To: design team
Subject: powered leg exoskeleton for children, kick-off

Rehabilitation clinics treating children of six to eight with cerebral palsy want a worn, battery-powered leg exoskeleton for gait training. The child walks, sits down and stands up in it under the clinic's overhead hoist, with a therapist alongside. We plan 50 a year. It is a premium product: safety and fit come before cost.

**User and interfaces**
- Child up to 32 kg, EU shoe size 34; hip to knee 300 to 320 mm, knee to ankle 290 to 320 mm.
- The hoist has two 8 mm hooks. It keeps the child upright, and may catch child and frame with twice their weight, 900 N in all.

**Motion**
- Hips and knees are powered, with peaks of 40 N m at the hip and 53 N m at the knee.
- A hip must hold the straight leg out level; count the child's limb as 2 kg at the foot.
- Hip from 10° extension to 90° flexion, knee from 5° to 90°, ankle 10° each way.
- Slow training gait: 150°/s at the hip, 250°/s at the knee.
- Toes must not drag in swing.

**Loads**
- One leg carries child and frame, 450 N, also on the ball of the foot, 100 mm ahead of the ankle.
- The child's whole weight may hang in the frame.

**Size, mass, supply**
- 12.5 kg complete.
- It walks between parallel bars: 520 mm wide over hard parts, 700 mm with cables.
- 2.5 hours on a charge, at a mean draw of 84 W.

**Safety and care**
- Loss of power or a stop must not drop the child. Carers must then be able to move the legs without power or tools.
- A stop within reach from either side.
- Indoor use; textiles that touch the child come off for washing.
- IEC 60601-1 will apply.

**Design reasoning**

### What the child's weight asks of each joint

Rising from a chair sets the knee. Half of 450 N, acting about 0.213 m behind the knee, is 48 N m. With a thigh 20 mm longer it nears 52 N m, which the brief's 53 N m barely covers; the child's lean must be measured.

Holding the leg out sets the hip. At the longest setting the limb takes 2 kg × 9.81 × 0.71 m = 14 N m. I estimate as much again for the frame's own leg. So the hip must give about 28 N m for as long as the pose lasts, and every gram at the foot counts.

### Four drives, and none at the ankle

A powered ankle would lift the toes actively. But each kilogram at the ankle adds about 6 N m to a hip that has nothing to spare, so the ankles are sprung.

Separate hip and knee drives could each be trimmed to their load. At 50 products a year I prefer one drive made 200 times, with gear ratio, brake torque, current limit and cover changed. Each drive lies in the link below its joint.

### Keeping the drive thin

A motor in line with the gear is the simplest arrangement. With a 160:1 gear at 70% efficiency, though, a 0.19 N m motor gives only 21 N m at the hip. I set the motor 105 mm down the link and add a belt stage of 18 to 24 teeth.

| | Hip | Knee |
|---|---|---|
| Strain-wave gear | 160:1 | 100:1 |
| Total with belt | 213:1 | 133:1 |
| Rated torque | 0.19 × 213 × 0.70 = 28 N m | 0.19 × 133 × 0.77 = 19.5 N m |
| Peak, at 0.033 N m/A | 8.2 A: 40 N m | 16 A: 54 N m |
| Speed at 6,200 rpm | 174°/s | 279°/s |

The motor then lies beside the gear, and the cover ends 57 mm outside the drive's inner face.

A 50 × 66 × 8 crossed roller bearing carries each joint alone. The output torque passes through four hardened 4 mm dowels on a 42 mm circle: 53 N m / (4 × 0.021 m) = 630 N each. The six M4 screws only clamp. The dowel holes are reamed with hub, flange and link screwed together.

A hardened 5 mm pin in the housing meets the ends of an arc in the link above: 15° extension to 100° flexion at the hip, 0 to 100° at the knee. Control stops 3° short of these.

### When the power goes

A strain-wave gear can be driven backwards, so the legs need brakes. A brake on the motor would be lost if the belt broke. I put a spring-applied brake on the gear's input shaft: 0.5 N m × 160 or 0.8 N m × 100, so 80 N m at either joint, 1.5 times the hardest rise from a chair. A red handle behind each joint lifts its brake while it is held.

The stop button on the pack's right side, seen from the front, and the one on the hand control at its left each open two separate chains. Either chain cuts motors and brakes without a processor. The brakes have their own supply rail, so a falling leg can't feed them.

### Carrying weight past the child

On one foot, the load acts 70 mm inboard of the thigh plate. That is 31 N m sideways, or 100 MPa in the 57 × 6.35 mm section at the last pair of wedge screws. The 7075 plate yields near 500 MPa; fatigue at the holes has yet to be worked out.

The ankle bar, also 7075, is 9 × 26 mm and takes 23 N m sideways: 83 MPa through its last screw hole. Weight on the ball adds 45 N m fore and aft, and 45 MPa.

The ankle's 8 mm stop pin, 31 mm from the axis, sees 45 / 0.031 = 1.45 kN. Below it a foot plate of hardened 420 stainless, 3 mm thick, runs inside the shoe to 108 mm ahead of the ankle. The frame's weight reaches the floor without loading the child's midfoot.

A spring lifts the toes with 34 N at 19 mm from the axis, and a weaker one opposes it with 4 N. That leaves 0.57 N m, against about 0.48 for shoe and foot.

The thigh cuff takes the hip's peak as 40 / 0.226 = 177 N, 65 mm from its wall. That gives about 200 MPa at its screw holes, above what 5052 bears without yielding, so it is 7075 too.

### Trunk and fit

A sliding pelvis would fit more hips, but adds joints where one-leg standing twists the frame. I choose a one-piece 6.35 mm band of 6061 with a box tube behind it, so the hip width is fixed. Inside, the lumbar shell is 285 mm wide. Two 9.5 mm uprights of 5052 step 15 mm inward at the waist. Each has a 14 mm eye for the hoist's 8 mm hook.

Leg length is set by rows of holes at 10 mm pitch, which can't slip as a clamped tube can. Thigh plate and wedge move along the hip drive; ankle bar and calf shell move together on the shank.

### Making fifty

No part justifies a mould.

- **Drive housings** are milled from 6061 from both sides. Head and body are each 23 mm thick, the body 5 mm further in. The main pockets have corner radii of 5 mm or more for the cutter.
- **Hubs, rings and caps** are turned, then drilled.
- **The box tube** is wire-cut from 6061 bar, as its walls are thicker than those of stock tube.
- **Plates, cuffs, calf shells and brackets** are laser-cut, and bent where needed.
- **Drive covers** are printed in PETG and painted. Belt guards are ASA, as they lie on the motor's warm mount. The battery case is ABS of V-0 grade.
- **Bought** are motors, gear sets, brakes, bearings, belts, battery, shoes and buckles.

### Power and cables

The battery gives 22.2 V × 10 Ah = 222 Wh. Each leg has a 25 A fuse and a peak of 24 A. One 6 mm cable loops from trunk to hip drive, another from thigh to shank, with slack for sitting. Grommets grip them at the covers, and ties on the belt guard keep pull off the plugs.

### Building and opening it

Each drive is built and tried on the bench. The trunk starts from the pelvic band: back plate, tube, uprights, then battery and electronics. Thighs bolt to the uprights, shanks to the thighs, then shoes and ankle pins follow. Once its brake handle is unscrewed, a drive cover comes off by four screws from the inner side, with the drive still on its link. The pack's hood slides off to the rear when the hand control and the chest straps' four screws are out.

### Check against the brief

- **Leg lengths:** met, 300 to 320 and 290 to 320 mm. The shoes are size 34.
- **Peak torque:** not shown. I calculate 54 N m at the knee and 40 N m at the hip, with next to no reserve on assumed efficiencies. At 8 A the hip would be 1 N m short, so its limit is 8 × 40 / 39 = 8.2 A. Both are to be tested, as is the belt, which pulls 61 N at the knee's peak. If the knee's torque is short, its motor must be stronger; at the hip, a higher current limit can make it up.
- **Holding the leg out:** about 28 N m needed, 28 rated. No reserve; to be tested. If the motor overheats, the leg must be lighter or the motor bigger.
- **Ranges:** met. Hip −12 to 97° and knee 3 to 97° under control, ankle 15° each way.
- **Speed:** missed below 24 × 250 / 279 = 21.5 V, well before the end of a charge. Scaled to 18 V, the hip falls to about 131°/s and the knee to 209°/s. A brisk natural gait, about 370°/s at the knee, is out of reach at any charge; I gave up that speed for torque.
- **Toe lift:** missed in the first step with a stiff ankle, otherwise to be tested. The springs have only 0.09 N m in hand, and a stiff or spastic ankle may defeat them. No spring that fits the barrel masters such an ankle, and a wider barrel would weigh on the hip. So hip and knee lift the toes clear even with the ankle at its stop, 15° down. Bent to 35° and 65°, they would leave the toes 6 mm too low. The knee therefore bends to 80° before the thigh swings forward, and the hip to 45° before the knee straightens. At their lowest the toes then hang 658 mm below the hip, which is 678 mm above the floor: 20 mm clear. The first step, from standing, isn't cured. There the thigh is upright while the knee bends, and a foot stiff at right angles reaches √(374² + 175²) = 413 mm from the knee, 31 mm more than the 382 mm to the floor. In that step hip and knee must bend alike, to 45° each, so that the shank stays upright and the foot rises level.
- **Standing on one leg:** to be tested. I estimate 580 MPa in the foot plate's neck with all weight on the ball. Hardened 420 yields above 1,000 MPa, but the neck's life under repeated steps must be calculated. A box tube with 3.18 mm walls would see 200 MPa under its end nuts, too near the 275 MPa or so at which its 6061 yields. Its walls are therefore 4.76 mm thick. Even if the stress fell only in step with the thickness, that leaves 200 × 3.18 / 4.76 = 134 MPa.
- **Hoist:** to be tested. 450 N an eye over two 8 × 9.5 mm shear faces is only 3 MPa, but a catch also loads harness, back plate and band.
- **Child hanging in the harness:** missed in a catch. The two clamping bars are each meant for 160 N, the child's plain weight, and that is to be tested. A catch at twice the weight could double it, so bars, screws, bands and the back plate's tongue, which holds them, must still be sized for 320 N at each bar, plus a safety factor.
- **Mass:** missed. My estimate by links is about 14.2 kg.
- **Width:** met over hard parts, 471 mm at the thigh covers. The cable loops reach about 610 mm when seated; in gait they are to be tested.
- **Run time:** not shown. 222 / 84 = 2.6 h is only 6% over, on nominal capacity; a new battery must be measured down to 18 V. An aged one will fall short.
- **Power loss:** holding is met, 80 N m at every driven joint against 52 N m. Moving the legs by hand isn't shown: the torque that turns the gears backwards must be measured. Freeing one leg's hip and knee together takes both hands, so a second carer must support the child.
- **Stops on both sides:** met with the hand control in its holster. Carried to the right, it leaves the left without one, so a fixed button must be added there.
- **Washing:** met. A waist belt sewn in loops through the pelvic band could only be wiped, so its loops close on hook-and-loop tape, 50 mm long, and pull out of the slots. The tape's hold is to be tested. Back pad, hood, harness and the other straps come off too, the thigh straps with their cuffs.
- **IEC 60601-1 and indoor use:** to be tested, once risk file, insulation and surface temperatures are worked out.
- **Cost:** not costed.

The model below doesn't yet have the stronger harness, the level first step or the left stop button. Before release:

1. Size the harness and the back plate's tongue for a catch, change the first step, and add the left stop button.
2. Pass every test named above.
3. Ask the buyer whether the fixed hip width, a second carer after a power loss, slower steps below 21.5 V, 14.2 kg plus the stronger harness, and under 2.5 h from an aged battery will do.

design.py (build123d, millimetres) builds the pieces and their assembly, and ends with product, the parts list, where each made piece names the folder of its shop programs. Its other words: bodies: what moves as one, the first standing still; joins: how the copies of a body hold; joints: a tree, each at 0 in the pose drawn; stops: copies that meet at the end of a range; couples: gears, screws, belts and cables; springs: their two ends; cables: drawn only; order: each copy with the way it comes from, and how far; show: about six seconds of the product at work; stands: false if it is held, hung or bolted down; yearly: how many are made in a year; spec: the ratings, loads, sizes and flows of such a product; drives: what moves each axis; tools: tool points with their payload; balances: it walks, flies, swims or balances; tolerances: datums, sizes and fits that matter, by piece. Part 1 of 4:

FILE: design.py
"""Child's powered leg exoskeleton: four like drives at hips and knees, passive ankles, battery and controller in a pack."""
import functools
import math
from bisect import bisect
from itertools import accumulate

from build123d import *


# Skeleton. A link's frame has X (u) down the link, Y (v) across it and Z (w) outward, from the inner face of its drive.
THIGH, SHANK = 300, 310
HIP_X, FOOT_X = 178.5, 91
SIDES = {"left": -1, "right": 1}  # as seen from the front
HIP_POSE, KNEE_POSE = 85, {"left": 79, "right": 86}
HIP_RANGE, KNEE_RANGE, ANKLE_RANGE = (-15, 100), (0, 100), (-15, 15)  # between the hard stops
STOP_MARGIN = 3  # the controller slows a joint to rest so far before its hard stops, or at the narrower limits that are set for a child
THIGH_SETTINGS, SHANK_SETTINGS = (0, 10, 20), (-20, -10, 0, 10)  # rows of holes fit thighs of 300 to 320 and shanks of 290 to 320, for six to eight years

# Stock, and the holes of screws: pitch, clearance hole
SHEET_2, SHEET_2_3, SHEET_3, PLATE_5, PLATE_6, PLATE_10 = 1.9, 2.28, 3.04, 4.76, 6.35, 9.53
PITCH = {3: 0.5, 4: 0.7, 5: 0.8, 6: 1, 8: 1, 10: 1.5, 16: 1}
CLEAR = {3: 3.4, 4: 4.5, 5: 5.5, 6: 6.6}
SINK = 2.24  # ISO 10642 head over thread diameter
LEAD_IN, PRESS, BEARING_PRESS = 0.4, 0.02, 0.006  # a pressed pin's seat is so much under size, a ball bearing's journal (k5) so much over

# Drive housing: a round head on the joint axis, and a body that stands STEP further in
HEAD_R, HOUSING_T, STEP = 48, 23, 5
BODY = [(40, 26), (115, 35), (206, 30)]  # u and radius of the rounds that shape the body
NECK_R, INNER_STEP_U, OUTER_STEP_U = 7, 49, 40
RIM_W = HOUSING_T - STEP
GAP = 1  # from the housing to the link above
GEAR_ROOM_R, GEAR_FLOOR, DECK, WELL_FLOOR, BAY_FLOOR, POCKET_R = 45, 13, 8, -3.5, 4, 5
NECK_ROOM = [(50, 22), (88, 22), (100, 31), (128, 31), (138, 24), (150, 24)]
BAY = [(156, 28.5), (211, 26.5), (226, 14)]
WELL_D, WELL_PLAY = 53, 4
LINK_U, LINK_V = (56, 165, 195), 15  # M5 for the link plate
COVER_SCREWS = [(86, 27), (86, -27), (144, 28.5), (144, -28.5)]  # beside the link plate, where a key reaches them
COVER_SCREW_W, COVER_COUNTERBORE = 11, 6.2
HEAD_POCKET, HEAD_POCKET_R, HEAD_POCKET_ARC, HEAD_POCKET_FLOOR = 6.35, 39.5, 34, 2.5  # to save weight, between the clamp ring's screws
BODY_POCKET, BODY_POCKET_U, BODY_POCKET_W = (52, 20), 182, 1  # likewise, under the link plate
STOP_D, STOP_L, STOP_R, STOP_SLOT, STOP_DEPTH = 5, 20, 38, 6.35, 6.5

# Gear: size 20 short cup strain-wave set, with the bolt circles of the CSD-20-2A, on a 50 x 66 x 8 crossed roller bearing
RATIOS = {"Hip": 160, "Knee": 100}
ROLLER_BORE, ROLLER_OD, ROLLER_T, ROLLER_W = 50, 66, 8, 3
SEAL_OD, SEAL_T, FLANGE_D = 61, 2.5, 54
OUTPUT_PCD, PILOT_D, DOWEL_D, DOWEL_L, DOWEL_PLAY = 42, 16, 4, 16, 0.02  # four dowels carry the torque, 630 N each at 53 N m; the screws only clamp, on faces that are masked from paint
CUP_W, CUP_L, CUP_OD, CUP_PCD, BOSS_T = 13, 14, 51, 24, 2.5
SPLINE_OD, SPLINE_T, SPLINE_PCD = 70, 6, 62
WAVE_T, WAVE_BORE, WAVE_PCD = 5.2, 20, 26
GEAR_W = CUP_W + CUP_L
SPLINE_W = GEAR_W - SPLINE_T
CLAMP_PCD, CLAMP_W, CLAMP_THREAD = 82, 17, 7.5
CAP_W, CAP_SCREW_W, SPLINE_THREAD = 32, 30, 6
CAP_BOSS_D, CAP_BOSS_W = 27, 36.5
NOSE_BEARING_W, CAP_BEARING_W, SHAFT_FLANGE_W, SHAFT_END = 10, 30.5, 29.5, 48
ROD_D, ROD_L, ROD_W, MAGNET_W = 3, 45, 0.5, 45.8
ORING_R, ORING_CORD, ORING_GROOVE = 28, 1, (1.3, 0.8)  # on both faces of the circular spline, inside its screws
NIP, END_FLOAT = 0.03, 0.15  # hub and clamp ring are faced to suit the measured roller bearing, so that they nip it; the input shaft floats
SHAFT_D, SHAFT_FLAT = 12, 0.5

# Brake: on the gear's own input shaft, so that it holds without the belt. Its lever lifts it by hand, with no power, and springs back
BRAKE_TORQUES = {"Hip": 0.5, "Knee": 0.8}  # 80 N m at either joint
BRAKE_D, BRAKE_T, BRAKE_BORE, BRAKE_EAR, BRAKE_EAR_R, BRAKE_POST_R, BRAKE_HUB_W = 50, 8.5, 29, (8, 1.5), 31, 21, 37
BRAKE_TOP = CAP_W + BRAKE_T
LEVER_R, LEVER_ANGLE, LEVER_SWING, LEVER_W, LEVER_T = (22, 33), 18, 20, 37.5, 6
HANDLE_D, HANDLE_THREAD, HANDLE_PLAY, KNOB_D, KNOB_R = 4, 6, 0.6, 9, (49, 55)

# Motor, HTD 3M belt and boards
MOTOR_U, MOTOR_D, MOTOR_W, MOTOR_PCD, MOTOR_PILOT, MOTOR_SHAFT = 105, 50, 34, 30, 12, 6
ROTOR_W, STATOR_W, NOSE_D = (3, 23.5), 28, 36
TEETH, MOTOR_TEETH, BELT_PITCH, BELT_WIDTH, PULLEY_W, PULLEY_T, PULLEY_RIM = 24, 18, 3, 6, 40.5, 8, 0.8
BELT_W = PULLEY_W + PULLEY_T / 2
MOUNT_WIDTH, MOUNT_WALL_U, MOUNT_SLOT_U, MOUNT_SLOT_V, MOUNT_END_U = 32, 28.7, 42, 6, 50
BOARD_T, DRIVER_U, DRIVER_W = 1.6, 157, 8
DRIVER_OUTLINE = [(0, 25.5), (49, 25.5), (62, 13), (62, -13), (49, -25.5), (0, -25.5)]
DRIVER_HOLES = [(4, 21.5), (4, -21.5), (58, 0)]
BUS_PLUGS, MOTOR_PLUG, HALL_PLUG, ANGLE_PLUG = [(39, 20), (39, -20)], (6, 0), (18, 21.5), (18, -21.5)
LINK_PLUGS, SOLE_PLUG, BRAKE_PLUG = [(53, 13), (53, -13)], (50.9, 0), (57.4, -6.7)
XT60, XT60_PINS, XT60_HOLE = (15.5, 8, 24), (-3.6, 3.6), 4.5
BRIDGE_X, THERMAL_PAD = 19, (16, 34, 4.5)
SENSOR_W, SENSOR_U, SENSOR_WIDTH, SENSOR_POSTS, SENSOR_PLUG_U = 50.5, (-7, 45), 16, (BRAKE_POST_R, BRAKE_EAR_R), 40
POSTS = {"Short post": (BRAKE_TOP, 4.5), "Sensor post": (CAP_W + BRAKE_EAR[1], 6)}  # where each stands, and its thread

# Belt guard: the belt runs in a trough, the cables are tied up under its floor, and the angle board's lead drops through a chimney
GUARD_W, GUARD_FLOOR, GUARD_WALL, GUARD_TOP, GUARD_HALF, GUARD_WING, GUARD_U, GUARD_END_U = MOTOR_W + SHEET_2_3, 2, 1.6, 49, 14, 21.5, (35, 155), 130
GUARD_SCREW_U, CHIMNEY, CHIMNEY_U, CHIMNEY_TOP, KEY_HOLE = 20.5, (7, 10), 41, 46.5, 5
TIE_U, TIE_V, TIE, TIE_TAB = (71, 150), 19.8, (2.5, 1), 10

# Drive cover: a dome on the head and a ridge over belt, motor and driver. Rows: u, half width, top, fullness
COVER_WALL, DOME_W, DOME_ROUND, COVER_BOSS_D = 2.4, 48, 20, 8
COVER = [(-26, 24, 57, 3), (0, 24, 57, 3), (40, 26.2, 57, 3), (65, 29.2, 56.5, 3), (90, 32.2, 56, 2.9), (115, 35, 56, 2.8),
         (145, 33.4, 55.5, 2.8), (175, 31.7, 54, 2.8), (205, 30.1, 52, 2.8), (236, 30, 51, 2.8)]
COVER_ENDS = (22, 30)
CABLE_D, GROMMET_D, GROMMET_L, GROMMET_SQUEEZE = 6, 9, 8, 1  # the cover squeezes a grommet to this size, and so grips the cable
HEAD_ENTRY = (0, 47, HOUSING_T + GROMMET_D / 2, -40)  # u, v, w and heading of a cable entry
BODY_ENTRY = (121, 33.5, RIM_W + GROMMET_D / 2, -42)
SOLE_CABLE_D, SOLE_GROMMET_D = 3, 5.4
SOLE_ENTRY = (226, 21, RIM_W + SOLE_GROMMET_D / 2, -135)

# Thigh and shank
WEDGE_T, WEDGE_WIDTH, WEDGE_U = 9.525, 44.45, (100, 220)
WEDGE_HOLES, WEDGE_HOLE_D = [(u, 0) for u in (159, 182, 205)], 19  # to save weight
KNEE_X = round(HIP_X - STEP - WEDGE_T + GAP, 3)
PLATE_U, PLATE_WIDTH, JOGGLE_U, JOGGLE_R, KNEE_R, KNEE_DISC_D, HIP_DISC_D = 49.5, 46, (88, 146), 42, 47, 93, 53
KNEE_NECK_WIDTH, KNEE_NECK_U = 57, (152, 185)  # the thigh plate widens where it leaves the drive
CUFF_U, CUFF_WIDTH, CUFF_SCREWS, CUFF_R, CUFF_DEPTH, CUFF_TIP_X = 226, 48, (-12, 12), 26.5, 58, 56
CUFF_X = round(KNEE_X - GAP - PLATE_6 - SHEET_3 / 2, 3)
SHANK_PLATE_END, SHANK_TAB_U, SHANK_TAB_END, SHANK_FOLD_U, SHANK_STRAP_DROOP = 226, 124, 156, 76, 34
SHANK_WINDOW, SHANK_WINDOW_U = (36, 26), 84
STRAP_PLATE, STRAP_SCREWS = (48, 24), (-12, 12)  # clamps a strap's end
BLOCK_T, BLOCK_WIDTH, BLOCK_U, BAR_SCREWS = 14.287, 44.45, (186, 224), (195, 215)
BLOCK_W = -STEP - PLATE_5 - BLOCK_T
BAR_T, BAR_WIDTH, BAR_U, BAR_PLAY = 9, 26, 177, 0.15  # faced to this thickness within 0.02, from plate
BAR_FLARE = [(256, 13), (270, 20), (284, 20)]  # it covers the slots of the hub
BLOCK_SEAT, BLOCK_COUNTERBORE = 9.3, 10  # the block's screws lie sunk beneath the bar
CALF_R, CALF_FRONT, CALF_CENTRE = 45.5, 28, -8
# Calf shell's edges: way round from the outer front edge, u of the upper and of the lower edge
CALF_EDGES = [(0, 196, 258), (6, 182, 265), (16, 160, 267), (28, 142, 267), (42, 122, 268), (52, 114, 272), (62, 117, 278), (72, 136, 283), (84, 170, 286),
              (96, 197, 287), (110, 207, 287), (150, 210, 287), (185, 214, 287), (205, 219, 286), (215, 228, 278)]
ANKLE_STRAP_U = 273

# Foot: X forward, Y outward, Z up, from the ankle axis
SOLE_Z, OUTSOLE_T, MIDSOLE_T, INSOLE_T, UPPER_WALL = -72, 5, 15, 3, 2.5
INSOLE_Z = SOLE_Z + OUTSOLE_T + MIDSOLE_T
SOLE = [(-60, 0), (-52, 26), (-20, 39), (30, 39), (80, 43), (122, 45), (155, 37), (175, 14), (175, -14), (153, -39), (118, -45), (75, -41), (30, -37), (-20, -38), (-52, -25)]
# Upper: x, inner and outer side, height over the sole, fullness
UPPER = [(-57, -36, 37.5, 95, 5), (-15, -36, 37.5, 95, 5), (15, -35.5, 37.5, 84, 4.5), (45, -36, 38, 67, 3), (80, -39, 41, 49, 2.6), (110, -41, 42, 35, 2.6),
         (130, -40.5, 41, 31, 2.8), (172, -40, 40, 29, 2.8)]
UPPER_ENDS = (40, 44)
COLLAR = [(-70, -1), (-45, -2), (-22, -16), (14, -18), (48, -9), (62, 9)]
TABS, TAB_WIDTH, TAB_LENGTH = (71, 98), 19, 60
TOE_SEAM, TOE_GUARD = [(120, -35), (138, -28), (152, -15), (156, 1), (152, 17), (138, 30), (120, 36)], (158, 19)
BALL_X, TOE_SPRING = 100, 9
# Stirrup: its foot plate reaches from the heel to past the ball, so the screws carry only the shoe
STIRRUP_Y, STIRRUP_R, STIRRUP_TOP, STIRRUP_HEAD, STIRRUP_ROOT = 31.5, 6.2, 15, (-18, 18), (-22, 66)
STIRRUP_WAIST, STIRRUP_WAIST_R, STIRRUP_LIP, STIRRUP_RELIEF_R = (31, -22), 20, 10, 10  # below the shoe's collar the tongue runs forward as a rib, and ends at a round relief
FOOT_PLATE, FOOT_WINDOW, SOLE_SCREWS = [(-38, 11), (-28, 23), (48, 23), (108, 20)], (78, 26, 12), [(-24, 0), (20, 0), (97, -11), (97, 11)]
SOLE_NUT_Z, SOLE_NUT_D, SOLE_SPACER = INSOLE_Z - 8, 14, (7, 6)  # the washer sinks into the foam until it meets the spacer

# Ankle: a double-action joint. The bar's eye turns between broad thrust faces, its small pin lies between two springs in the barrel of the foot's hub,
# and its stop pin meets the ends of a close slot above the barrel: 1.4 kN and 160 MPa with the whole weight on the ball of the foot
PIVOT_D, PIVOT_PLAY, PIVOT_PILOT, PIVOT_HEAD, BUSH_D, BUSH_L, THRUST_D, THRUST_T, EYE_R, ANKLE_FLOAT = 16, 0.08, 2, 3, 19, 8.5, 30, 1, 16, 0.2
ANKLE_HUB_T, ANKLE_HUB_HALF, ANKLE_HUB_TOP, BARREL, BARREL_BORE, PLUG_D, PLUG_L, PLUG_THREAD = 12.7, 18, 38, (15, 69), 8.5, 10, 8, 11
SPRING_PIN_D, SPRING_PIN_R, SPRING_PIN_W, SPRING_SLOT_FLOOR, SPRING_OVERRUN = 5, 19, 1.8, 1.3, 2
ANKLE_STOP_D, ANKLE_STOP_R, ANKLE_STOP_W, ANKLE_SLOT, ANKLE_SLOT_FLOOR, ANKLE_PIN_L = 8, 31, 2.5, 8.3, 2, 20
HUB_SCREWS = [(x, y) for x in (-8, 8) for y in (-11.5, 11.5)]
SPRING_D, SPRING_COILS, SPRING_FREE = 8, 13, 35
SPRING_WIRES = {"Toe spring": 1.1, "Heel spring": 0.7}  # the toe spring is the stronger, so that it carries the shoe with the child's foot in it
SPRINGS = {"Toe spring": (1, 25), "Heel spring": (-1, 27)}  # behind or before the pin, and fitted length: they lift the toes, and both press from stop to stop
PIVOT_W = round(FOOT_X + STIRRUP_Y + SHEET_3 / 2 - KNEE_X, 3)
EYE_W = ANKLE_HUB_T + THRUST_T
PIVOT_L = round(EYE_W + BAR_T + THRUST_T + ANKLE_FLOAT, 2)
BAR_W = round(PIVOT_W + EYE_W, 3)
KEY_DEPTH = round(BAR_W + BAR_T - BLOCK_W, 3)
CALF_X = round(KNEE_X + BAR_W - SHEET_3 / 2 - CALF_R, 3)

# Trunk, from the middle of the hip axis
UPRIGHT_X, CRANK, CRANK_Z, CRANK_R = HIP_X - GAP - PLATE_10 / 2, 15, (42, 92), 21
UPRIGHT_TOP, UPRIGHT_TOP_R = 263, 15
HIP_R, HIP_ARC = 45, (158, 346)  # the upright's foot is round between these angles
UPRIGHT_EDGE = [(51, 28), (60, 100), (70, 190), (70, 244), (42, UPRIGHT_TOP), (20, UPRIGHT_TOP), (20, 190), (-4, 100), (-13, 30)]
WAIST_X = round(UPRIGHT_X - CRANK - PLATE_10 / 2, 3)
CHEST_Z, CHEST_SLOT_Y, CHEST_SLOT = 213, 55, 7
BAND_SCREWS = [(y, z) for y in (12, 48) for z in (105, 125)]
BAND_DOWELS, BAND_DOWEL = [(8, 115), (52, 115)], (5, 14)
HOIST_EYE, HOIST_EYE_D, HARNESS_EYE, HARNESS_EYE_D = (35, 248), 14, (-31, 60), 10  # for the hoist's hooks, above the chest strap, and for those of the groin bands
BAND_SIDE = [(-42, 50), (-20, 50), (-20, 96), (8, 96), (52, 50), (140, 50), (140, 140), (-42, 140)]  # deep behind the upright, where standing on one leg twists it with 60 N m
BAND_BACK, BAND_TAPER, BAND_WINDOW, BAND_WINDOWS = (72, 118), 50, 20, [(-66, 46), (0, 34), (66, 46)]  # it narrows round the corner; x and length of its windows
BAND_T, BAND_R, BAND_Z, BACK_SCREWS_X = PLATE_6, 27.4, 95, (-102, -30, 30, 102)
TUBE, TUBE_WALL, TUBE_L, SOCKET_D = (19.05, 38.1), 4.76, 226, 16  # behind the band: it takes the twist between the hips
SHELL_T, SHELL_Y, SHELL_FRONT, SHELL_R, SHELL_SCREWS = 4, 101, -42, 68, [(-12, 106), (-12, 124)]
# Lumbar shell's edges: way round from the middle of the back, z of the lower and of the upper edge
SHELL_EDGES = [(0, -55, 5), (55, -55, 5), (68, -54, 8), (82, -50, 25), (98, -34, 52), (118, -2, 88), (140, 30, 114), (165, 54, 132), (190, 66, 141), (240, 70, 143), (252, 71, 142), (260, 77, 136)]
WAIST_Z, WAIST_SLOT_Y, STRAP_SLOT = 107, -31.5, 5
SENSOR_BOX, SENSOR_BOX_AT, SENSOR_BOX_SCREWS = (17, 44, 30), (54, 153), (-14, 0)

# Pack, straps and harness
PACK_Y, PANEL_T, PACK_HALF, PACK_Z, PACK_R, PACK_DEPTH, CLOTH_T = 113, 5, 121, (-20, 289), (20, 46), 70, 2
PLATE_Y = PACK_Y + PANEL_T
BACK_Y = PLATE_Y + SHEET_3
BACK_WIDTH, BACK_Z, TONGUE_WIDTH, TONGUE_END, PANEL_SCREWS = 228, (-16, 262), 136, -52, [(s * x, z) for s in (-1, 1) for x, z in ((60, 34), (104, 196))]
PANEL_HOLE = 4  # for M3, under a large washer
BACK_WINDOWS = [(-93, 148, 22, 66), (-66, 95, 48, 32), (0, 95, 36, 32), (66, 95, 48, 32)]  # x, z, width, height
BRACKET_FOOT_X, BRACKET_Y, BRACKET_TOP, BRACKET_SCREW_X, ANCHOR_Y = 92, 166, 242, 101, 141  # a bracket in each side of the pack
BRACKETS = {"switch": (1, 122, (134, 208, 232)), "strap": (-1, 190, (208, 232))}  # side, lower edge, screws
SWITCH_Y, STOP_BUTTON_Z, MAIN_SWITCH_Z, SWITCH_NOTCH = 145, 165, 136, (80, 41)  # on the pack's side, clear of a chair's back
HAND_CONTROL, HAND_CONTROL_AT, HOLSTER_Z, KEYS = (22, 38, 74), (-134, 163, 10), 29, [(y, z) for y in (-9, 9) for z in (46, 61)]
ZIP_DEPTHS = (52, 59)  # the zip runs all round, so that the pack's back comes off
SHOULDER = [(17, 281), (78, 281), (92, 200), (114, 100), (117, 62), (66, 62), (57, 100), (29, 200)]
SHOULDER_T, MESH, MESH_Z, BINDING, BINDING_Z = 5, (192, 226), 163, (168, 13), 277
EDGING, EDGING_T, SHOULDER_SEAM_Z, SEAT_HEM = 7, 1, 112, 14
WIDE, NARROW, WEB_T, BAR_D, RING_SPAN, BUCKLE_SPAN = 50, 38, 2, 4, 14, 40
LOOP_R, BUCKLE_LIP = (BAR_D + WEB_T) / 2 + 0.1, (27.5, 3)
CHEST_RING, WAIST_RING, THIGH_BUCKLE, SHANK_RING, ANKLE_RING = (-104, -5), (-63, -51), (180, 54), (96, 74), (CALF_X + 12, 47)
HARNESS_WIDTH, HARNESS_T, HARNESS_X, SEAT_Z, HANG_Y, HARNESS_SCREWS, HARNESS_SCREW_Z, SPLAY = 72, 3, 39, -62, -180, (-18, 18), -42, 0.06
HARNESS_BAR, SPACER_D, SPIGOT_D = (64, 12), 14, 8
HOOK_BAR_D, HOOK_TONGUE, HOOK_SWING, HOOK_Z = 6, (34, 24, 5), 20, {"long groin band": -242, "folded groin band": -195}  # the folded band is let out until its hook clears the cuff
HARNESS_Y, FOLD_R = SHELL_Y - SHELL_T / 2 - HARNESS_T, (PLATE_6 + HARNESS_T) / 2 + 0.1
SEAT_BAND = [(18, 84), (70, 84), (163, 30), (163, -92), (70, -40), (18, -24)]
BATTERY, BATTERY_Z = (136, 54, 76), 27  # twelve 21700 cells with their wrap and protection board
BATTERY_PAD, BATTERY_GAP, BATTERY_PLAY = (110, 40, 6), 4, 1.5  # a pad is squeezed to the gap, before and behind it
END_PAD, END_PAD_X = (30, 40, 2), 40  # against the case's four sides
BATTERY_WALL, BATTERY_EAR, BATTERY_EARS = 2.8, (14, 14, 4), [(x, y) for x in (-80, 80) for y in (-22, 22)]
GASKET_T, GASKET_GAP, LEAD_PORT_D, LEAD_D, VENT_D, PORT_DEPTH = 1.5, 1, 18, 4.5, 8, 47  # the leads leave above, the vent looks down
CASE, CASE_Z, CASE_WALL, CASE_EARS = (130, 64, 124), 186, 3, [(x, y) for x in (-72, 72) for y in (-20, 50)]
MAIN_BOARD, MAIN_HOLES, MAIN_LIFT = (110, 108), [(x, y) for x in (-50, 50) for y in (-49, 49)], 10
MAIN_Z, LEG_PLUGS, BATTERY_PLUG, PANEL_PLUG, TRUNK_PLUG = 186, [(-30, -47), (30, -47)], (0, -47), (-13, 49), (-48, -32)
LEG_LINK_PLUGS, HAND_PLUG, INSULATOR = [(-47, -40), (47, -40)], (44.5, -32), (92, 108, 0.5)
CHARGE_JACK, PANEL_WINDOW, CASE_NOTCH = (38, 42), (36, 48), (24, 34)
LAMP, LIGHT_PIPE_D, LIGHT_PIPE_L = (36, 22), 3, 54
LAMP_ON_LID = (LAMP[0], MAIN_Z + LAMP[1] - CASE_Z)
CASE_MOUTH, CASE_PORT_Y = (112, 50), 44  # open toward the back plate, so that the case lifts off its cables
PORT_D, PORT_Y, PORT_Z, SENSOR_CABLE_D = 10, 130, (58, 34), 5  # notches for the leg cables, and for those of sensor box and hand control
CLIP_X, CLIP_REACH, CLIP_T = 104, 9, 1.2

UP, DOWN = (Align.CENTER, Align.CENTER, Align.MIN), (Align.CENTER, Align.CENTER, Align.MAX)


def ring_of(pcd, count, start=0.0):
    """Points on a bolt circle."""
    return [(pcd / 2 * math.cos(a), pcd / 2 * math.sin(a)) for k in range(count) for a in [math.radians(start + 360 * k / count)]]


OUTPUT_HOLES, KEEPER_HOLES, DOWELS = ring_of(OUTPUT_PCD, 6, 30), ring_of(OUTPUT_PCD, 3)[1:], [(OUTPUT_PCD / 2, 0), *ring_of(OUTPUT_PCD, 3, 60)]
BRAKE_EARS, GUARD_SCREWS = ring_of(2 * BRAKE_EAR_R, 2), ring_of(2 * GUARD_SCREW_U, 2)
CUP_HOLES, SPLINE_HOLES, WAVE_HOLES = ring_of(CUP_PCD, 9), ring_of(SPLINE_PCD, 12, 15), ring_of(WAVE_PCD, 4, 45)
CLAMP_HOLES, MOTOR_HOLES = ring_of(CLAMP_PCD, 6, 30), ring_of(MOTOR_PCD, 4, 45)
LINK_HOLES = [(u, v) for u in LINK_U for v in (-LINK_V, LINK_V)]
LINK_SEATS = sorted((u + longer, v) for u, v in LINK_HOLES for longer in THIGH_SETTINGS)  # thigh plate and wedge move along them together
BLOCK_HOLES = [(u, v) for u in BAR_SCREWS for v in (-LINK_V, LINK_V)]
BAR_ROW = sorted({u - longer for u in BAR_SCREWS for longer in SHANK_SETTINGS})  # ankle bar and calf shell move together
MOUNT_HOLES = [(MOTOR_U + u, v) for u in (-MOUNT_SLOT_U, MOUNT_SLOT_U) for v in (-MOUNT_SLOT_V, MOUNT_SLOT_V)]
DRIVER_POSTS = [(DRIVER_U + x, y) for x, y in DRIVER_HOLES]


def chamfered(*points):
    """A turned profile (r, w); a third number breaks that corner."""
    out = []
    for before, (r, w, *size), after in zip(points[-1:] + points, points, points[1:] + points[:1]):
        toward = lambda q: tuple(round(a + (b - a) * size[0] / math.dist((r, w), q[:2]), 3) for a, b in zip((r, w), q))
        out += [toward(before), toward(after)] if size else [(r, w)]
    return out


# Turned profiles
ROLLER_TOP = ROLLER_W + ROLLER_T
ROD_R = (ROD_D - PRESS) / 2
HUB = chamfered((ROD_R, -4), (PILOT_D / 2 - 0.02, -4, 0.5), (PILOT_D / 2 - 0.02, ROLLER_W + NIP), (ROLLER_BORE / 2, ROLLER_W + NIP, LEAD_IN), (ROLLER_BORE / 2, ROLLER_TOP),
                (FLANGE_D / 2, ROLLER_TOP, 0.3), (FLANGE_D / 2, 12.5, 0.3), (16, 12.5), (16, CUP_W), (7.99, CUP_W), (7.99, 15, 0.3), (6.5, 15, 0.3),
                (6.5, NOSE_BEARING_W), (5, NOSE_BEARING_W), (5, 9), (ROD_R, 9))
FLANGE = chamfered((PILOT_D / 2, -GAP, LEAD_IN), (FLANGE_D / 2, -GAP, 0.3), (FLANGE_D / 2, ROLLER_W, 0.3), (PILOT_D / 2, ROLLER_W, LEAD_IN))
CLAMP = chamfered((26.5, 14), (28, 14), (28, 11.5), (30.5, 11.5), (30.5, ROLLER_TOP), (ROLLER_OD / 2 - 0.01, ROLLER_TOP, LEAD_IN), (ROLLER_OD / 2 - 0.01, GEAR_FLOOR + NIP),
                  (44.5, GEAR_FLOOR + NIP, LEAD_IN), (44.5, CLAMP_W, 0.3), (37.5, CLAMP_W), (37.5, 23, 0.3), (SPLINE_OD / 2, 23, LEAD_IN), (SPLINE_OD / 2, SPLINE_W), (26.5, SPLINE_W, 0.2))
CAP = chamfered((SPLINE_OD / 2, 23.2, 0.3), (38, 23.2, 0.3), (38, CAP_W, 0.8), (CAP_BOSS_D / 2, CAP_W), (CAP_BOSS_D / 2, CAP_BOSS_W, 0.5), (9, CAP_BOSS_W), (9, CAP_BEARING_W + 5 + END_FLOAT),
                (10.5, CAP_BEARING_W + 5 + END_FLOAT), (10.5, 30.2, LEAD_IN), (18.2, 30.2), (18.2, 28), (26.5, 28), (26.5, GEAR_W), (SPLINE_OD / 2, GEAR_W))
NOSE_R, JOURNAL_R = (6 + BEARING_PRESS) / 2, (SHAFT_D + BEARING_PRESS) / 2
SHAFT = chamfered((1.75, NOSE_BEARING_W), (NOSE_R, NOSE_BEARING_W, 0.3), (NOSE_R, 15), (4, 15), (4, 23.5), (WAVE_BORE / 2 - 0.01, 23.5, LEAD_IN), (WAVE_BORE / 2 - 0.01, GEAR_W),
                  (17.2, GEAR_W, 0.3), (17.2, SHAFT_FLANGE_W, 0.3), (7.2, SHAFT_FLANGE_W), (7.2, CAP_BEARING_W), (JOURNAL_R, CAP_BEARING_W), (JOURNAL_R, 35.5),
                  (SHAFT_D / 2 - 0.01, 36.5), (SHAFT_D / 2 - 0.01, SHAFT_END, LEAD_IN), (4, SHAFT_END), (4, 30), (1.75, 30))
MAGNET_CUP = chamfered((ROD_R, 40.5), (3.75, 40.5, 0.3), (3.75, MAGNET_W + 2.5), (3.05, MAGNET_W + 2.5), (3.05, MAGNET_W), (ROD_R, MAGNET_W))
BUSH_R, BUSH_TOP = BUSH_D / 2 + PRESS, BUSH_L + THRUST_T
BUSH = chamfered((PIVOT_D / 2, 0, 0.2), (THRUST_D / 2, 0), (THRUST_D / 2, THRUST_T), (BUSH_R, THRUST_T), (BUSH_R, BUSH_TOP, 0.3), (PIVOT_D / 2, BUSH_TOP, 0.2))
PIVOT_R, PIVOT_FOOT, PIVOT_TOP = (PIVOT_D - PIVOT_PLAY) / 2, ANKLE_HUB_T - PIVOT_PILOT, PIVOT_L + PIVOT_HEAD
PIVOT = chamfered((CLEAR[6] / 2, PIVOT_FOOT), (PIVOT_R, PIVOT_FOOT, 0.3), (PIVOT_R, PIVOT_L), (THRUST_D / 2, PIVOT_L), (THRUST_D / 2, PIVOT_TOP, 1),
                  (SINK * 3, PIVOT_TOP), (CLEAR[6] / 2, round(PIVOT_TOP - SINK * 3 + CLEAR[6] / 2, 3)))
SPACER_L, SPIGOT_END = PLATE_Y - SHELL_Y - SHELL_T / 2, PLATE_Y - HARNESS_Y
SPACER = chamfered((CLEAR[5] / 2, 0), (SPACER_D / 2, 0, 0.3), (SPACER_D / 2, SPACER_L), (SPIGOT_D / 2, SPACER_L), (SPIGOT_D / 2, SPIGOT_END, 0.2), (CLEAR[5] / 2, SPIGOT_END))
SEAT = [(0, 0), (SEAL_OD / 2 + LEAD_IN, 0), (SEAL_OD / 2, LEAD_IN), (SEAL_OD / 2, ROLLER_W), (ROLLER_OD / 2, ROLLER_W), (ROLLER_OD / 2, GEAR_FLOOR - LEAD_IN),
        (ROLLER_OD / 2 + LEAD_IN, GEAR_FLOOR), (0, GEAR_FLOOR)]


class Course:
    """The middle line of a bent strip of thickness t, in its own XY plane; its width lies along Z.
    Nodes: (x, y) an end, (x, y, r) a rounded corner, (x, y, r, way) a turn about that centre, way 1 to the left."""

    def __init__(self, t, *nodes):
        self.t, self.runs, self.bends = t, [], []
        offset = lambda node: node[2] * node[3] if len(node) == 4 else 0
        for a, b in zip(nodes, nodes[1:]):
            heading = math.atan2(b[1] - a[1], b[0] - a[0]) - math.asin((offset(b) - offset(a)) / math.dist(a[:2], b[:2]))
            left = Vector(-math.sin(heading), math.cos(heading))
            self.runs.append([Vector(a[:2]) - left * offset(a), Vector(b[:2]) - left * offset(b), Vector(left.Y, -left.X)])
        for node, before, after in zip(nodes[1:], self.runs, self.runs[1:]):
            sweep = math.atan2(before[2].cross(after[2]).Z, before[2].dot(after[2]))
            if len(node) == 4:
                sweep = sweep * node[3] % math.tau * node[3]
            else:
                before[1] -= before[2] * node[2] * math.tan(abs(sweep) / 2)
                after[0] += after[2] * node[2] * math.tan(abs(sweep) / 2)
            centre = before[1] + Vector(-before[2].Y, before[2].X) * math.copysign(node[2], sweep)
            self.bends.append((centre, node[2], sweep))
        self.lengths = [(b - a).dot(way) for a, b, way in self.runs]
        self.starts = [0, *accumulate(run + r * abs(sweep) for run, (_, r, sweep) in zip(self.lengths, self.bends))]
        self.length = self.starts[-1] + self.lengths[-1]

    def at(self, s, aside=0.0):
        """The point s along the strip, and so far to its left."""
        k = max(bisect(self.starts, s) - 1, 0)
        (a, b, way), s = self.runs[k], s - self.starts[k]
        left = Vector(-way.Y, way.X) * aside
        if s <= self.lengths[k] or k == len(self.bends):
            return a + way * s + left
        centre, r, sweep = self.bends[k]
        return centre + (b + left - centre).rotate(Axis.Z, math.degrees(math.copysign((s - self.lengths[k]) / r, sweep)))

    def face(self, k, where=0.0):
        """The middle plane of run k: x along it from its start (or back from its end), y along the width."""
        a, b, way = self.runs[k]
        return Plane((a if where >= 0 else b) + way * where, x_dir=way, z_dir=(way.Y, -way.X, 0))

    def section(self, plane=Plane.XY):
        with BuildSketch(plane) as strip:
            with BuildLine():
                for aside in (-self.t / 2, self.t / 2):
                    for k, (s, run) in enumerate(zip(self.starts, self.lengths)):
                        Line(self.at(s, aside), self.at(s + run, aside))
                        if k < len(self.bends):
                            ThreePointArc(*(self.at(q, aside) for q in (s + run, (s + run + self.starts[k + 1]) / 2, self.starts[k + 1])))
                for s in (0, self.length):
                    Line(self.at(s, -self.t / 2), self.at(s, self.t / 2))
            make_face()
        return strip.sketch

    def between(self, edges, step=4, reach=1.0):
        """What lies between two smooth edges, given as rows (s, low, high); it is thicker and longer than the strip."""
        count, frames = round(self.length / step), []
        for s in (-1 + (self.length + 2) * k / count for k in range(count + 1)):
            low, high = smooth(edges, s)
            frames.append(Wire.make_polygon([self.at(s, aside * self.t * reach) + Vector(0, 0, z) for aside, z in ((-1, low), (1, low), (1, high), (-1, high))]))
        return Solid.make_loft(frames)


def smooth(rows, x):
    """The row at x, on curves that pass through the given rows and never overshoot them."""
    rates = [[(v - u) / (b[0] - a[0]) for u, v in zip(a[1:], b[1:])] for a, b in zip(rows, rows[1:])]
    slopes = [rates[0], *([2 * p * q / (p + q) if p * q > 0 else 0 for p, q in zip(a, b)] for a, b in zip(rates, rates[1:])), rates[-1]]
    k = min(max(bisect([r[0] for r in rows], x) - 1, 0), len(rows) - 2)
    h = rows[k + 1][0] - rows[k][0]
    t = (x - rows[k][0]) / h
    return [(1 + 2 * t) * (1 - t) ** 2 * a + t * (1 - t) ** 2 * h * p + t * t * (3 - 2 * t) * b + t * t * (t - 1) * h * q
            for a, b, p, q in zip(rows[k][1:], rows[k + 1][1:], slopes[k], slopes[k + 1])]


def arch(x, y0, y1, base, top, n, skirt):
    """An arch across X over y0 to y1; n: 2 an ellipse, 6 nearly square. It stands on a straight skirt."""
    turns = [k * math.pi / 400 for k in range(401)]
    fine = [Vector(x, (y0 + y1) / 2 + (y1 - y0) / 2 * math.copysign(abs(math.cos(t)) ** (2 / n), math.cos(t)), base + (top - base) * (math.sin(t) ** (2 / n) if 0 < k < 400 else 0))
            for k, t in enumerate(turns)]
    run = [0, *accumulate((b - a).length for a, b in zip(fine, fine[1:]))]
    spots = [(bisect(run, s := run[-1] * k / 14) - 1, s) for k in range(1, 14)]
    points = [fine[0], *(fine[i] + (fine[i + 1] - fine[i]) * ((s - run[i]) / (run[i + 1] - run[i])) for i, s in spots), fine[-1]]
    points[0], points[-1] = (p - Vector(0, 0, skirt) for p in (points[0], points[-1]))
    curve = Edge.make_spline(points, [Vector(0, 0, way * run[-1] / 14) for way in (1, -1)], parameters=list(range(15)), scale=False)
    return Wire([curve, Edge.make_line(points[-1], points[0])])


def vault(rows, base, ends, wall=0.0, upright_start=False):
    """A smooth solid on the plane z = base through rows (x, y0, y1, top, n), rounded off over ends; with wall, the room inside it."""
    first, last = rows[0][0] + ends[0], rows[-1][0] - ends[1]
    angles = [math.radians(a) for a in (83, 72, 60, 45, 30, 15)]
    count = round((last - first) / 11)
    stations = [(first - (ends[0] - wall) * math.sin(a), math.cos(a), 1 if upright_start else math.cos(a)) for a in angles]
    stations += [(first + (last - first) * k / count, 1, 1) for k in range(count + 1)]
    stations += [(last + (ends[1] - wall) * math.sin(a), math.cos(a), math.cos(a) ** 0.8) for a in angles[::-1]]
    arches = []
    for x, narrow, low in stations:
        y0, y1, top, n = smooth(rows, x)
        slope = (smooth(rows, x + 1)[2] - smooth(rows, x - 1)[2]) / 2
        y, half = (y0 + y1) / 2, ((y1 - y0) / 2 - wall) * narrow
        arches.append(arch(x, y - half, y + half, base, base + (top - wall * math.hypot(1, slope) - base) * low, n, 0.6 * (wall > 0)))
    return Solid.make_loft(arches)


def outline(points, radius=0.0, plane=Plane.XY):
    """A closed outline with rounded corners."""
    with BuildSketch(plane) as shape:
        with BuildLine():
            FilletPolyline(*points, radius=radius, close=True) if radius else Polyline(*points, close=True)
        make_face()
    return shape.sketch


def both_sides(half):
    return [*half, *((u, -v) for u, v in half[::-1])]


def bores(points, d, top, bottom):
    """Cuts upright holes in the part that is being built."""
    with Locations(*((x, y, top) for x, y in points)):
        Cylinder(d / 2, top - bottom, align=DOWN, mode=Mode.SUBTRACT)


def blind_threads(points, d, top, depth):
    """Tapped holes, with the tap drill two pitches deeper."""
    core, floor = d - PITCH[d], top - depth - 2 * PITCH[d]
    bores(points, d, top, top - depth)
    bores(points, core, top, floor)
    with Locations(*((x, y, floor) for x, y in points)):
        Cone(0, core / 2, 0.3 * core, align=DOWN, mode=Mode.SUBTRACT)


def countersinks(plane, points, d, depth):
    with Locations(plane), Locations(*points):
        CounterSinkHole(CLEAR[d] / 2, SINK * d / 2, depth, 90)


def holes_in(plane, points, d, depth=12):
    with Locations(plane), Locations(*points):
        Cylinder(d / 2, depth, mode=Mode.SUBTRACT)


def turned(profile):
    with BuildPart() as part:
        revolve(outline(profile, plane=Plane.XZ), Axis.Z)
    return part.part


def sleeve(bore, outside, low, high, edge=0.0):
    size = [edge] * bool(edge)
    return turned(chamfered((bore / 2, low, *size), (outside / 2, low, *size), (outside / 2, high, *size), (bore / 2, high, *size)))


# ---- The drive

def between_rounds(u0, r0, u1, r1):
    """What two rounds on the u axis and their tangents enclose, without the rounds."""
    lean = (r1 - r0) / (u1 - u0)
    return outline(both_sides([(u - r * lean, r * math.sqrt(1 - lean ** 2)) for u, r in ((u0, r0), (u1, r1))])[::-1])


def housing_outline():
    with BuildSketch() as shape:
        for a, b in zip(BODY, BODY[1:]):
            add(between_rounds(*a, *b))
        for u, r in [(0, HEAD_R), *BODY[1:]]:
            with Locations((u, 0)):
                Circle(r)
        fillet([p for p in shape.vertices() if abs(math.hypot(p.X, p.Y) - HEAD_R) < 0.01 and p.X > 0], NECK_R)
    return shape.sketch


def pockets():
    """The housing's pockets, each with its floor."""
    with BuildSketch() as gear_room:
        Circle(GEAR_ROOM_R)
        with Locations((NECK_ROOM[0][0], 0)):
            Rectangle(30, 2 * NECK_ROOM[0][1])
    with BuildSketch() as well:
        with Locations((MOTOR_U, 0)):
            SlotCenterToCenter(WELL_PLAY, WELL_D)
    return [(gear_room.sketch, GEAR_FLOOR), (outline(both_sides(NECK_ROOM + BAY), POCKET_R), DECK), (well.sketch, WELL_FLOOR), (outline(both_sides(BAY), POCKET_R), BAY_FLOOR)]


HEAD_POCKETS = [Edge.make_circle(HEAD_POCKET_R, start_angle=a - HEAD_POCKET_ARC / 2, end_angle=a + HEAD_POCKET_ARC / 2) for a in range(60, 360, 60)]


def body_pocket():
    with BuildSketch() as pocket:
        with Locations((BODY_POCKET_U, 0)):
            RectangleRounded(*BODY_POCKET, POCKET_R + 1)
    return pocket.sketch


def make_drive_housing():
    with BuildPart() as housing:
        extrude(housing_outline().moved(Pos(0, 0, -STEP)), HOUSING_T + STEP, dir=(0, 0, 1))
        with Locations((INNER_STEP_U, 0, 0)):
            Box(200, 200, STEP, align=(Align.MAX, Align.CENTER, Align.MAX), mode=Mode.SUBTRACT)
        with Locations((OUTER_STEP_U, 0, RIM_W)):
            Box(200, 200, STEP, align=(Align.MIN, Align.CENTER, Align.MIN), mode=Mode.SUBTRACT)
        for shape, floor in pockets():
            extrude(shape.moved(Pos(0, 0, floor)), HOUSING_T - floor, dir=(0, 0, 1), mode=Mode.SUBTRACT)
        revolve(outline(SEAT, plane=Plane.XZ), Axis.Z, mode=Mode.SUBTRACT)
        with BuildSketch(Plane.XY.offset(GEAR_FLOOR)):
            for arc in HEAD_POCKETS:
                SlotArc(arc, HEAD_POCKET)
        extrude(amount=HEAD_POCKET_FLOOR - GEAR_FLOOR, mode=Mode.SUBTRACT)
        extrude(body_pocket().moved(Pos(0, 0, -STEP)), STEP + BODY_POCKET_W, dir=(0, 0, 1), mode=Mode.SUBTRACT)
        blind_threads(CLAMP_HOLES, 3, GEAR_FLOOR, CLAMP_THREAD)
        bores([(STOP_R, 0)], STOP_D - PRESS, GEAR_FLOOR, 0)
        bores(LINK_SEATS, 5, DECK, -STEP)
        bores(MOUNT_HOLES, 4, DECK, -STEP)
        bores(DRIVER_POSTS, 3, BAY_FLOOR, -STEP)
        bores(COVER_SCREWS, CLEAR[3], RIM_W, -STEP)
        bores(COVER_SCREWS, COVER_COUNTERBORE, COVER_SCREW_W, -STEP)
    return housing.part


def make_output_hub():
    with BuildPart() as hub:
        revolve(outline(HUB, plane=Plane.XZ), Axis.Z)
        bores(OUTPUT_HOLES + CUP_HOLES, 4, CUP_W, ROLLER_W)
        bores(KEEPER_HOLES, 3, CUP_W, ROLLER_W)
        bores(DOWELS, DOWEL_D - PRESS, CUP_W, ROLLER_W)
    return hub.part


def make_output_flange():
    with BuildPart() as flange:
        revolve(outline(FLANGE, plane=Plane.XZ), Axis.Z)
        bores(OUTPUT_HOLES, CLEAR[4], ROLLER_W, -GAP)
        bores(DOWELS, DOWEL_D + DOWEL_PLAY, ROLLER_W, -GAP)
        countersinks(Plane((0, 0, -GAP), x_dir=(1, 0, 0), z_dir=(0, 0, -1)), KEEPER_HOLES, 3, 5)
    return flange.part


def oring_groove(low):
    width, depth = ORING_GROOVE
    return sleeve(2 * ORING_R - width, 2 * ORING_R + width, low, low + depth)


def make_clamp_ring():
    with BuildPart() as ring:
        revolve(outline(CLAMP, plane=Plane.XZ), Axis.Z)
        add(oring_groove(SPLINE_W - ORING_GROOVE[1]), mode=Mode.SUBTRACT)
        bores(CLAMP_HOLES, CLEAR[3], CLAMP_W, GEAR_FLOOR)
        blind_threads(SPLINE_HOLES, 3, SPLINE_W, SPLINE_THREAD)
    return ring.part


def make_gear_cap():
    with BuildPart() as cap:
        revolve(outline(CAP, plane=Plane.XZ), Axis.Z)
        add(oring_groove(GEAR_W), mode=Mode.SUBTRACT)
        bores(SPLINE_HOLES, CLEAR[3], CAP_W, GEAR_W)
        bores(SPLINE_HOLES, 6, CAP_W, CAP_SCREW_W)
        bores(BRAKE_EARS, 3, CAP_W, GEAR_W)
    return cap.part


def make_input_shaft():
    with BuildPart() as shaft:
        revolve(outline(SHAFT, plane=Plane.XZ), Axis.Z)
        countersinks(Plane.XY.offset(SHAFT_FLANGE_W), WAVE_HOLES, 3, 3)
        with Locations((SHAFT_D / 2 - SHAFT_FLAT, 0, BRAKE_HUB_W)):
            Box(2, SHAFT_D, SHAFT_END, align=(Align.MIN, Align.CENTER, Align.MIN), mode=Mode.SUBTRACT)
    return shaft.part


def make_magnet_cup():
    return turned(MAGNET_CUP)


def hat(t, wall, end, height):
    """A hat section that stands on y = 0, with so much room under it."""
    r = 1.5 * t + 0.02
    return Course(t, (-end, t / 2), (-wall, t / 2, r), (-wall, height + t / 2, r), (wall, height + t / 2, r), (wall, t / 2, r), (end, t / 2))


MOUNT = hat(SHEET_2_3, MOUNT_WALL_U, MOUNT_END_U, MOTOR_W - DECK)


def make_motor_mount():
    with BuildPart() as mount:
        extrude(MOUNT.section(Plane.XZ), MOUNT_WIDTH / 2, both=True)
        top = MOTOR_W - DECK
        bores([(0, 0)], MOTOR_PILOT + 0.3, top + SHEET_2_3, top)
        bores(MOTOR_HOLES, CLEAR[3], top + SHEET_2_3, top)
        bores(GUARD_SCREWS, 3, top + SHEET_2_3, top)
        with BuildSketch():
            with Locations(*((u - MOTOR_U, v) for u, v in MOUNT_HOLES)):
                SlotCenterToCenter(WELL_PLAY, CLEAR[4])
        extrude(amount=SHEET_2_3, mode=Mode.SUBTRACT)
    return mount.part


def make_belt_guard():
    (start, end), outside, floor = GUARD_U, GUARD_HALF + GUARD_WALL, GUARD_W + GUARD_FLOOR
    with BuildPart() as guard:
        with BuildSketch(Plane.XY.offset(GUARD_W)):
            add(outline(both_sides([(start, outside), (TIE_U[0] - 20, outside), (TIE_U[0] - 10, GUARD_WING), (end, GUARD_WING), (end, GUARD_HALF), (GUARD_END_U + GUARD_WALL, GUARD_HALF)])[::-1]))
            with Locations((TIE_U[0], 0)):
                Rectangle(TIE_TAB, 2 * TIE_V + CABLE_D)
            with Locations(*both_sides([(TIE_U[1], TIE_V)])):
                Rectangle(TIE_TAB, CABLE_D)
            with Locations(*both_sides([(u, (outside + TIE_V - CABLE_D / 2) / 2) for u in TIE_U])):
                Rectangle(TIE[0] + 0.7, TIE_V - CABLE_D / 2 - outside, mode=Mode.SUBTRACT)
            with Locations((MOTOR_U, 0)):
                RectangleRounded(2 * GUARD_HALF, 2 * GUARD_HALF, 3, mode=Mode.SUBTRACT)
        extrude(amount=GUARD_FLOOR)
        with BuildSketch(Plane.XY.offset(floor)):
            with Locations(*both_sides([((start + end) / 2, GUARD_HALF + GUARD_WALL / 2)])):
                Rectangle(end - start, GUARD_WALL)
            with Locations((GUARD_END_U + GUARD_WALL / 2, 0)):
                Rectangle(GUARD_WALL, 2 * outside)
        extrude(amount=GUARD_TOP - floor)
        with Locations((CHIMNEY_U, 0, GUARD_W)):
            Box(*(size + 2 * GUARD_WALL for size in CHIMNEY), CHIMNEY_TOP - GUARD_W, align=UP)
            Box(*CHIMNEY, CHIMNEY_TOP - GUARD_W, align=UP, mode=Mode.SUBTRACT)
        bores([(MOTOR_U + u, v) for u, v in GUARD_SCREWS], CLEAR[3], floor, GUARD_W)
        bores(MOUNT_HOLES[:2], KEY_HOLE, floor, GUARD_W)
    return guard.part


def entry(u, v, w, heading, side=-1):
    """Where a cable passes the cover's rim on that side: Z points the way in."""
    a = math.radians(heading)
    return Plane((u, side * v, w), x_dir=(0, 0, 1), z_dir=(math.cos(a), side * math.sin(a), 0))

@functools.cache
def cover_shell():
    rows = [(u, -half, half, top, n) for u, half, top, n in COVER]

    def solid(wall):
        with BuildPart() as dome:
            with Locations((0, 0, RIM_W + 1)):
                Cylinder(HEAD_R - wall, DOME_W - wall - RIM_W - 1, align=UP)
            fillet(dome.edges().sort_by(Axis.Z)[-1], DOME_ROUND - wall)
            with Locations((OUTER_STEP_U + 1, 0, HOUSING_T - 1)):
                Box(200, 200, 20, align=(Align.MAX, Align.CENTER, Align.MAX), mode=Mode.SUBTRACT)
            add(vault(rows, RIM_W, COVER_ENDS, wall))
        return dome.part

    with BuildPart() as room:
        add(solid(COVER_WALL))
        bores(COVER_SCREWS, COVER_BOSS_D + 0.4, 70, 0)
    with BuildPart() as cover:
        add(solid(0))
        add(room.part, mode=Mode.SUBTRACT)
        with Locations((OUTER_STEP_U + 0.2, 0, HOUSING_T)):
            Box(200, 200, 20, align=(Align.MAX, Align.CENTER, Align.MAX), mode=Mode.SUBTRACT)
        bores(COVER_SCREWS, 4, RIM_W + 7.5, RIM_W)  # for M3 inserts
    return cover.part


def cover_with(*notches):
    with BuildPart() as cover:
        add(cover_shell())
        for plane, d in notches:
            with BuildSketch(plane):
                with Locations((-d / 2, 0)):
                    SlotCenterToCenter(d, d)
            extrude(amount=9, both=True, mode=Mode.SUBTRACT)
        with BuildSketch(Plane.XZ.offset(-LEVER_R[1]).shift_origin((0, LEVER_R[1], LEVER_W))):  # for the brake's handle, on the side to the rear
            SlotCenterToCenter(2 * HEAD_R * math.tan(math.radians(LEVER_SWING / 2)), HANDLE_D + 2 * HANDLE_PLAY)
        extrude(amount=-HEAD_R, mode=Mode.SUBTRACT)
    return cover.part


@functools.cache
def make_right_thigh_cover():
    return cover_with((entry(*HEAD_ENTRY), GROMMET_D), (entry(*BODY_ENTRY), GROMMET_D))


@functools.cache
def make_right_shank_cover():
    return cover_with((entry(*BODY_ENTRY, 1), GROMMET_D), (entry(*SOLE_ENTRY, 1), SOLE_GROMMET_D))


def make_left_thigh_cover():
    return mirror(make_right_thigh_cover(), Plane.XZ)


def make_left_shank_cover():
    return mirror(make_right_shank_cover(), Plane.XZ)


def board(corners, holes, power_plugs=()):
    with BuildPart() as bare:
        extrude(outline(corners), BOARD_T, dir=(0, 0, 1))
        bores(holes, 3.2, BOARD_T, 0)
        for x, y in power_plugs:
            bores([(x + pin, y) for pin in XT60_PINS], XT60_HOLE, BOARD_T, 0)
    return bare.part


SENSOR_OUTLINE = both_sides([(u, SENSOR_WIDTH / 2) for u in SENSOR_U])
MAIN_OUTLINE = both_sides([(way * MAIN_BOARD[0] / 2, MAIN_BOARD[1] / 2) for way in (-1, 1)])


def make_driver_board():
    return board(DRIVER_OUTLINE, DRIVER_HOLES, BUS_PLUGS)


def make_angle_board():
    return board(SENSOR_OUTLINE, [(u, 0) for u in SENSOR_POSTS])


def make_main_board():
    return board(MAIN_OUTLINE, MAIN_HOLES, [BATTERY_PLUG, *LEG_PLUGS])


# ---- Bought parts of the drive

def make_flexspline():
    with BuildPart() as cup:
        revolve(outline([(8, CUP_W), (16, CUP_W), (16, CUP_W + 0.4), (CUP_OD / 2, CUP_W + 0.4), (CUP_OD / 2, GEAR_W), (CUP_OD / 2 - 0.5, GEAR_W), (CUP_OD / 2 - 0.5, CUP_W + 0.9),
                         (16, CUP_W + 0.9), (16, CUP_W + BOSS_T), (8, CUP_W + BOSS_T)], plane=Plane.XZ), Axis.Z)
        bores(CUP_HOLES, CLEAR[4], CUP_W + BOSS_T, CUP_W)
    return cup.part


def make_circular_spline():
    with BuildPart() as spline:
        add(sleeve(CUP_OD + 0.1, SPLINE_OD - 0.02, SPLINE_W, GEAR_W, 0.3))
        bores(SPLINE_HOLES, CLEAR[3], GEAR_W, SPLINE_W)
    return spline.part


def make_wave_generator():
    with BuildPart() as wave:
        add(sleeve(WAVE_BORE, CUP_OD - 1.1, GEAR_W - WAVE_T, GEAR_W, 0.3))
        bores(WAVE_HOLES, 3, GEAR_W, GEAR_W - WAVE_T)
    return wave.part


def make_motor_stator():
    bore, low, base = MOTOR_SHAFT / 2 + 0.03, ROTOR_W[0] + 3, ROTOR_W[1] + 0.5
    with BuildPart() as stator:
        revolve(outline(chamfered((bore, low), (21, low), (21, base), (MOTOR_D / 2, base), (MOTOR_D / 2, STATOR_W, 0.5), (NOSE_D / 2, STATOR_W), (NOSE_D / 2, MOTOR_W, 0.5),
                                  (MOTOR_PILOT / 2, MOTOR_W), (MOTOR_PILOT / 2, MOTOR_W + 2, 0.3), (bore, MOTOR_W + 2)), plane=Plane.XZ), Axis.Z)
        bores(MOTOR_HOLES, 3, MOTOR_W, MOTOR_W - 5.5)
    return stator.part


def make_motor_rotor():
    (low, high), end = ROTOR_W, PULLEY_W + PULLEY_T
    with BuildPart() as rotor:
        revolve(outline(chamfered((0, low), (MOTOR_D / 2, low, 1), (MOTOR_D / 2, high), (21.4, high), (21.4, low + 2.9), (MOTOR_SHAFT / 2, low + 2.9),
                                  (MOTOR_SHAFT / 2, end, LEAD_IN), (0, end)), plane=Plane.XZ), Axis.Z)
        with Locations((MOTOR_SHAFT / 2 - SHAFT_FLAT, 0, PULLEY_W)):
            Box(2, MOTOR_SHAFT, 20, align=(Align.MIN, Align.CENTER, Align.MIN), mode=Mode.SUBTRACT)
    return rotor.part


def sector(radii, angle, low, high):
    """Part of a ring, to both sides of X."""
    with BuildPart() as part:
        revolve(outline([(radii[0], low), (radii[1], low), (radii[1], high), (radii[0], high)], plane=Plane.XZ.rotated((0, 0, -angle / 2))), Axis.Z, angle)
    return part.part


def make_brake():  # its lever is toward +Y
    width, t = BRAKE_EAR
    with BuildPart() as brake:
        revolve(outline(chamfered((CAP_BOSS_D / 2 + 0.02, CAP_W, LEAD_IN), (BRAKE_D / 2, CAP_W), (BRAKE_D / 2, BRAKE_TOP, 0.3), (BRAKE_BORE / 2, BRAKE_TOP),
                                  (BRAKE_BORE / 2, CAP_BOSS_W), (CAP_BOSS_D / 2 + 0.02, CAP_BOSS_W)), plane=Plane.XZ), Axis.Z)
        with BuildSketch(Plane.XY.offset(CAP_W)):
            SlotCenterToCenter(2 * BRAKE_EAR_R, width)
            Circle(BRAKE_D / 2 - 1, mode=Mode.SUBTRACT)
        extrude(amount=t)
        add(sector(LEVER_R, LEVER_ANGLE + LEVER_SWING, LEVER_W - LEVER_T / 2 - 0.05, BRAKE_TOP).rotate(Axis.Z, 90), mode=Mode.SUBTRACT)
        bores(BRAKE_EARS, CLEAR[3], CAP_W + t, CAP_W)
        bores(ring_of(2 * BRAKE_POST_R, 2), 3, BRAKE_TOP, BRAKE_TOP - 6)
    return brake.part


def make_brake_hub():  # its flat keys it to the input shaft
    with BuildPart() as hub:
        with BuildSketch(Plane.XY.offset(BRAKE_HUB_W)):
            Circle(BRAKE_BORE / 2 - 0.05)
            Circle(SHAFT_D / 2, mode=Mode.SUBTRACT)
            with Locations((SHAFT_D / 2 - SHAFT_FLAT + 0.01, 0)):
                Rectangle(2, SHAFT_D / 2, align=(Align.MIN, Align.CENTER))
        extrude(amount=PULLEY_W - BRAKE_HUB_W)
    return hub.part


def make_brake_lever():
    with BuildPart() as lever:
        add(sector((LEVER_R[0] + 0.05, LEVER_R[1] + 1), LEVER_ANGLE, LEVER_W - LEVER_T / 2, LEVER_W + LEVER_T / 2))
        split(bisect_by=Plane.YZ.offset(LEVER_R[1]), keep=Keep.BOTTOM)
        holes_in(Plane.YZ.offset(LEVER_R[1]), [(0, LEVER_W)], 3, 2 * HANDLE_THREAD + 3)
    return lever.part


def make_release_handle():
    near, far = (r - LEVER_R[1] for r in KNOB_R)
    return turned(chamfered((0, -HANDLE_THREAD), (1.5, -HANDLE_THREAD, 0.3), (1.5, 0), (HANDLE_D / 2, 0), (HANDLE_D / 2, near), (KNOB_D / 2, near, 1), (KNOB_D / 2, far, 1.5), (0, far)))


def make_tie(bundle):
    """Round the guard's wing, and a bundle of that height under it."""
    width, t = TIE
    with BuildPart() as tie:
        with BuildSketch(Plane.YZ):
            with Locations((0, GUARD_W + (GUARD_FLOOR - bundle) / 2)):
                RectangleRounded(CABLE_D + 2 * t, bundle + GUARD_FLOOR + 2 * t, t)
                Rectangle(CABLE_D, bundle + GUARD_FLOOR, mode=Mode.SUBTRACT)
        extrude(amount=width / 2, both=True)
        with Locations((0, 0, GUARD_W - bundle)):
            Box(4, 4, 3.5, align=DOWN)
    return tie.part


def pulley_r(teeth):
    return round(teeth * BELT_PITCH / math.tau - 0.38, 2)
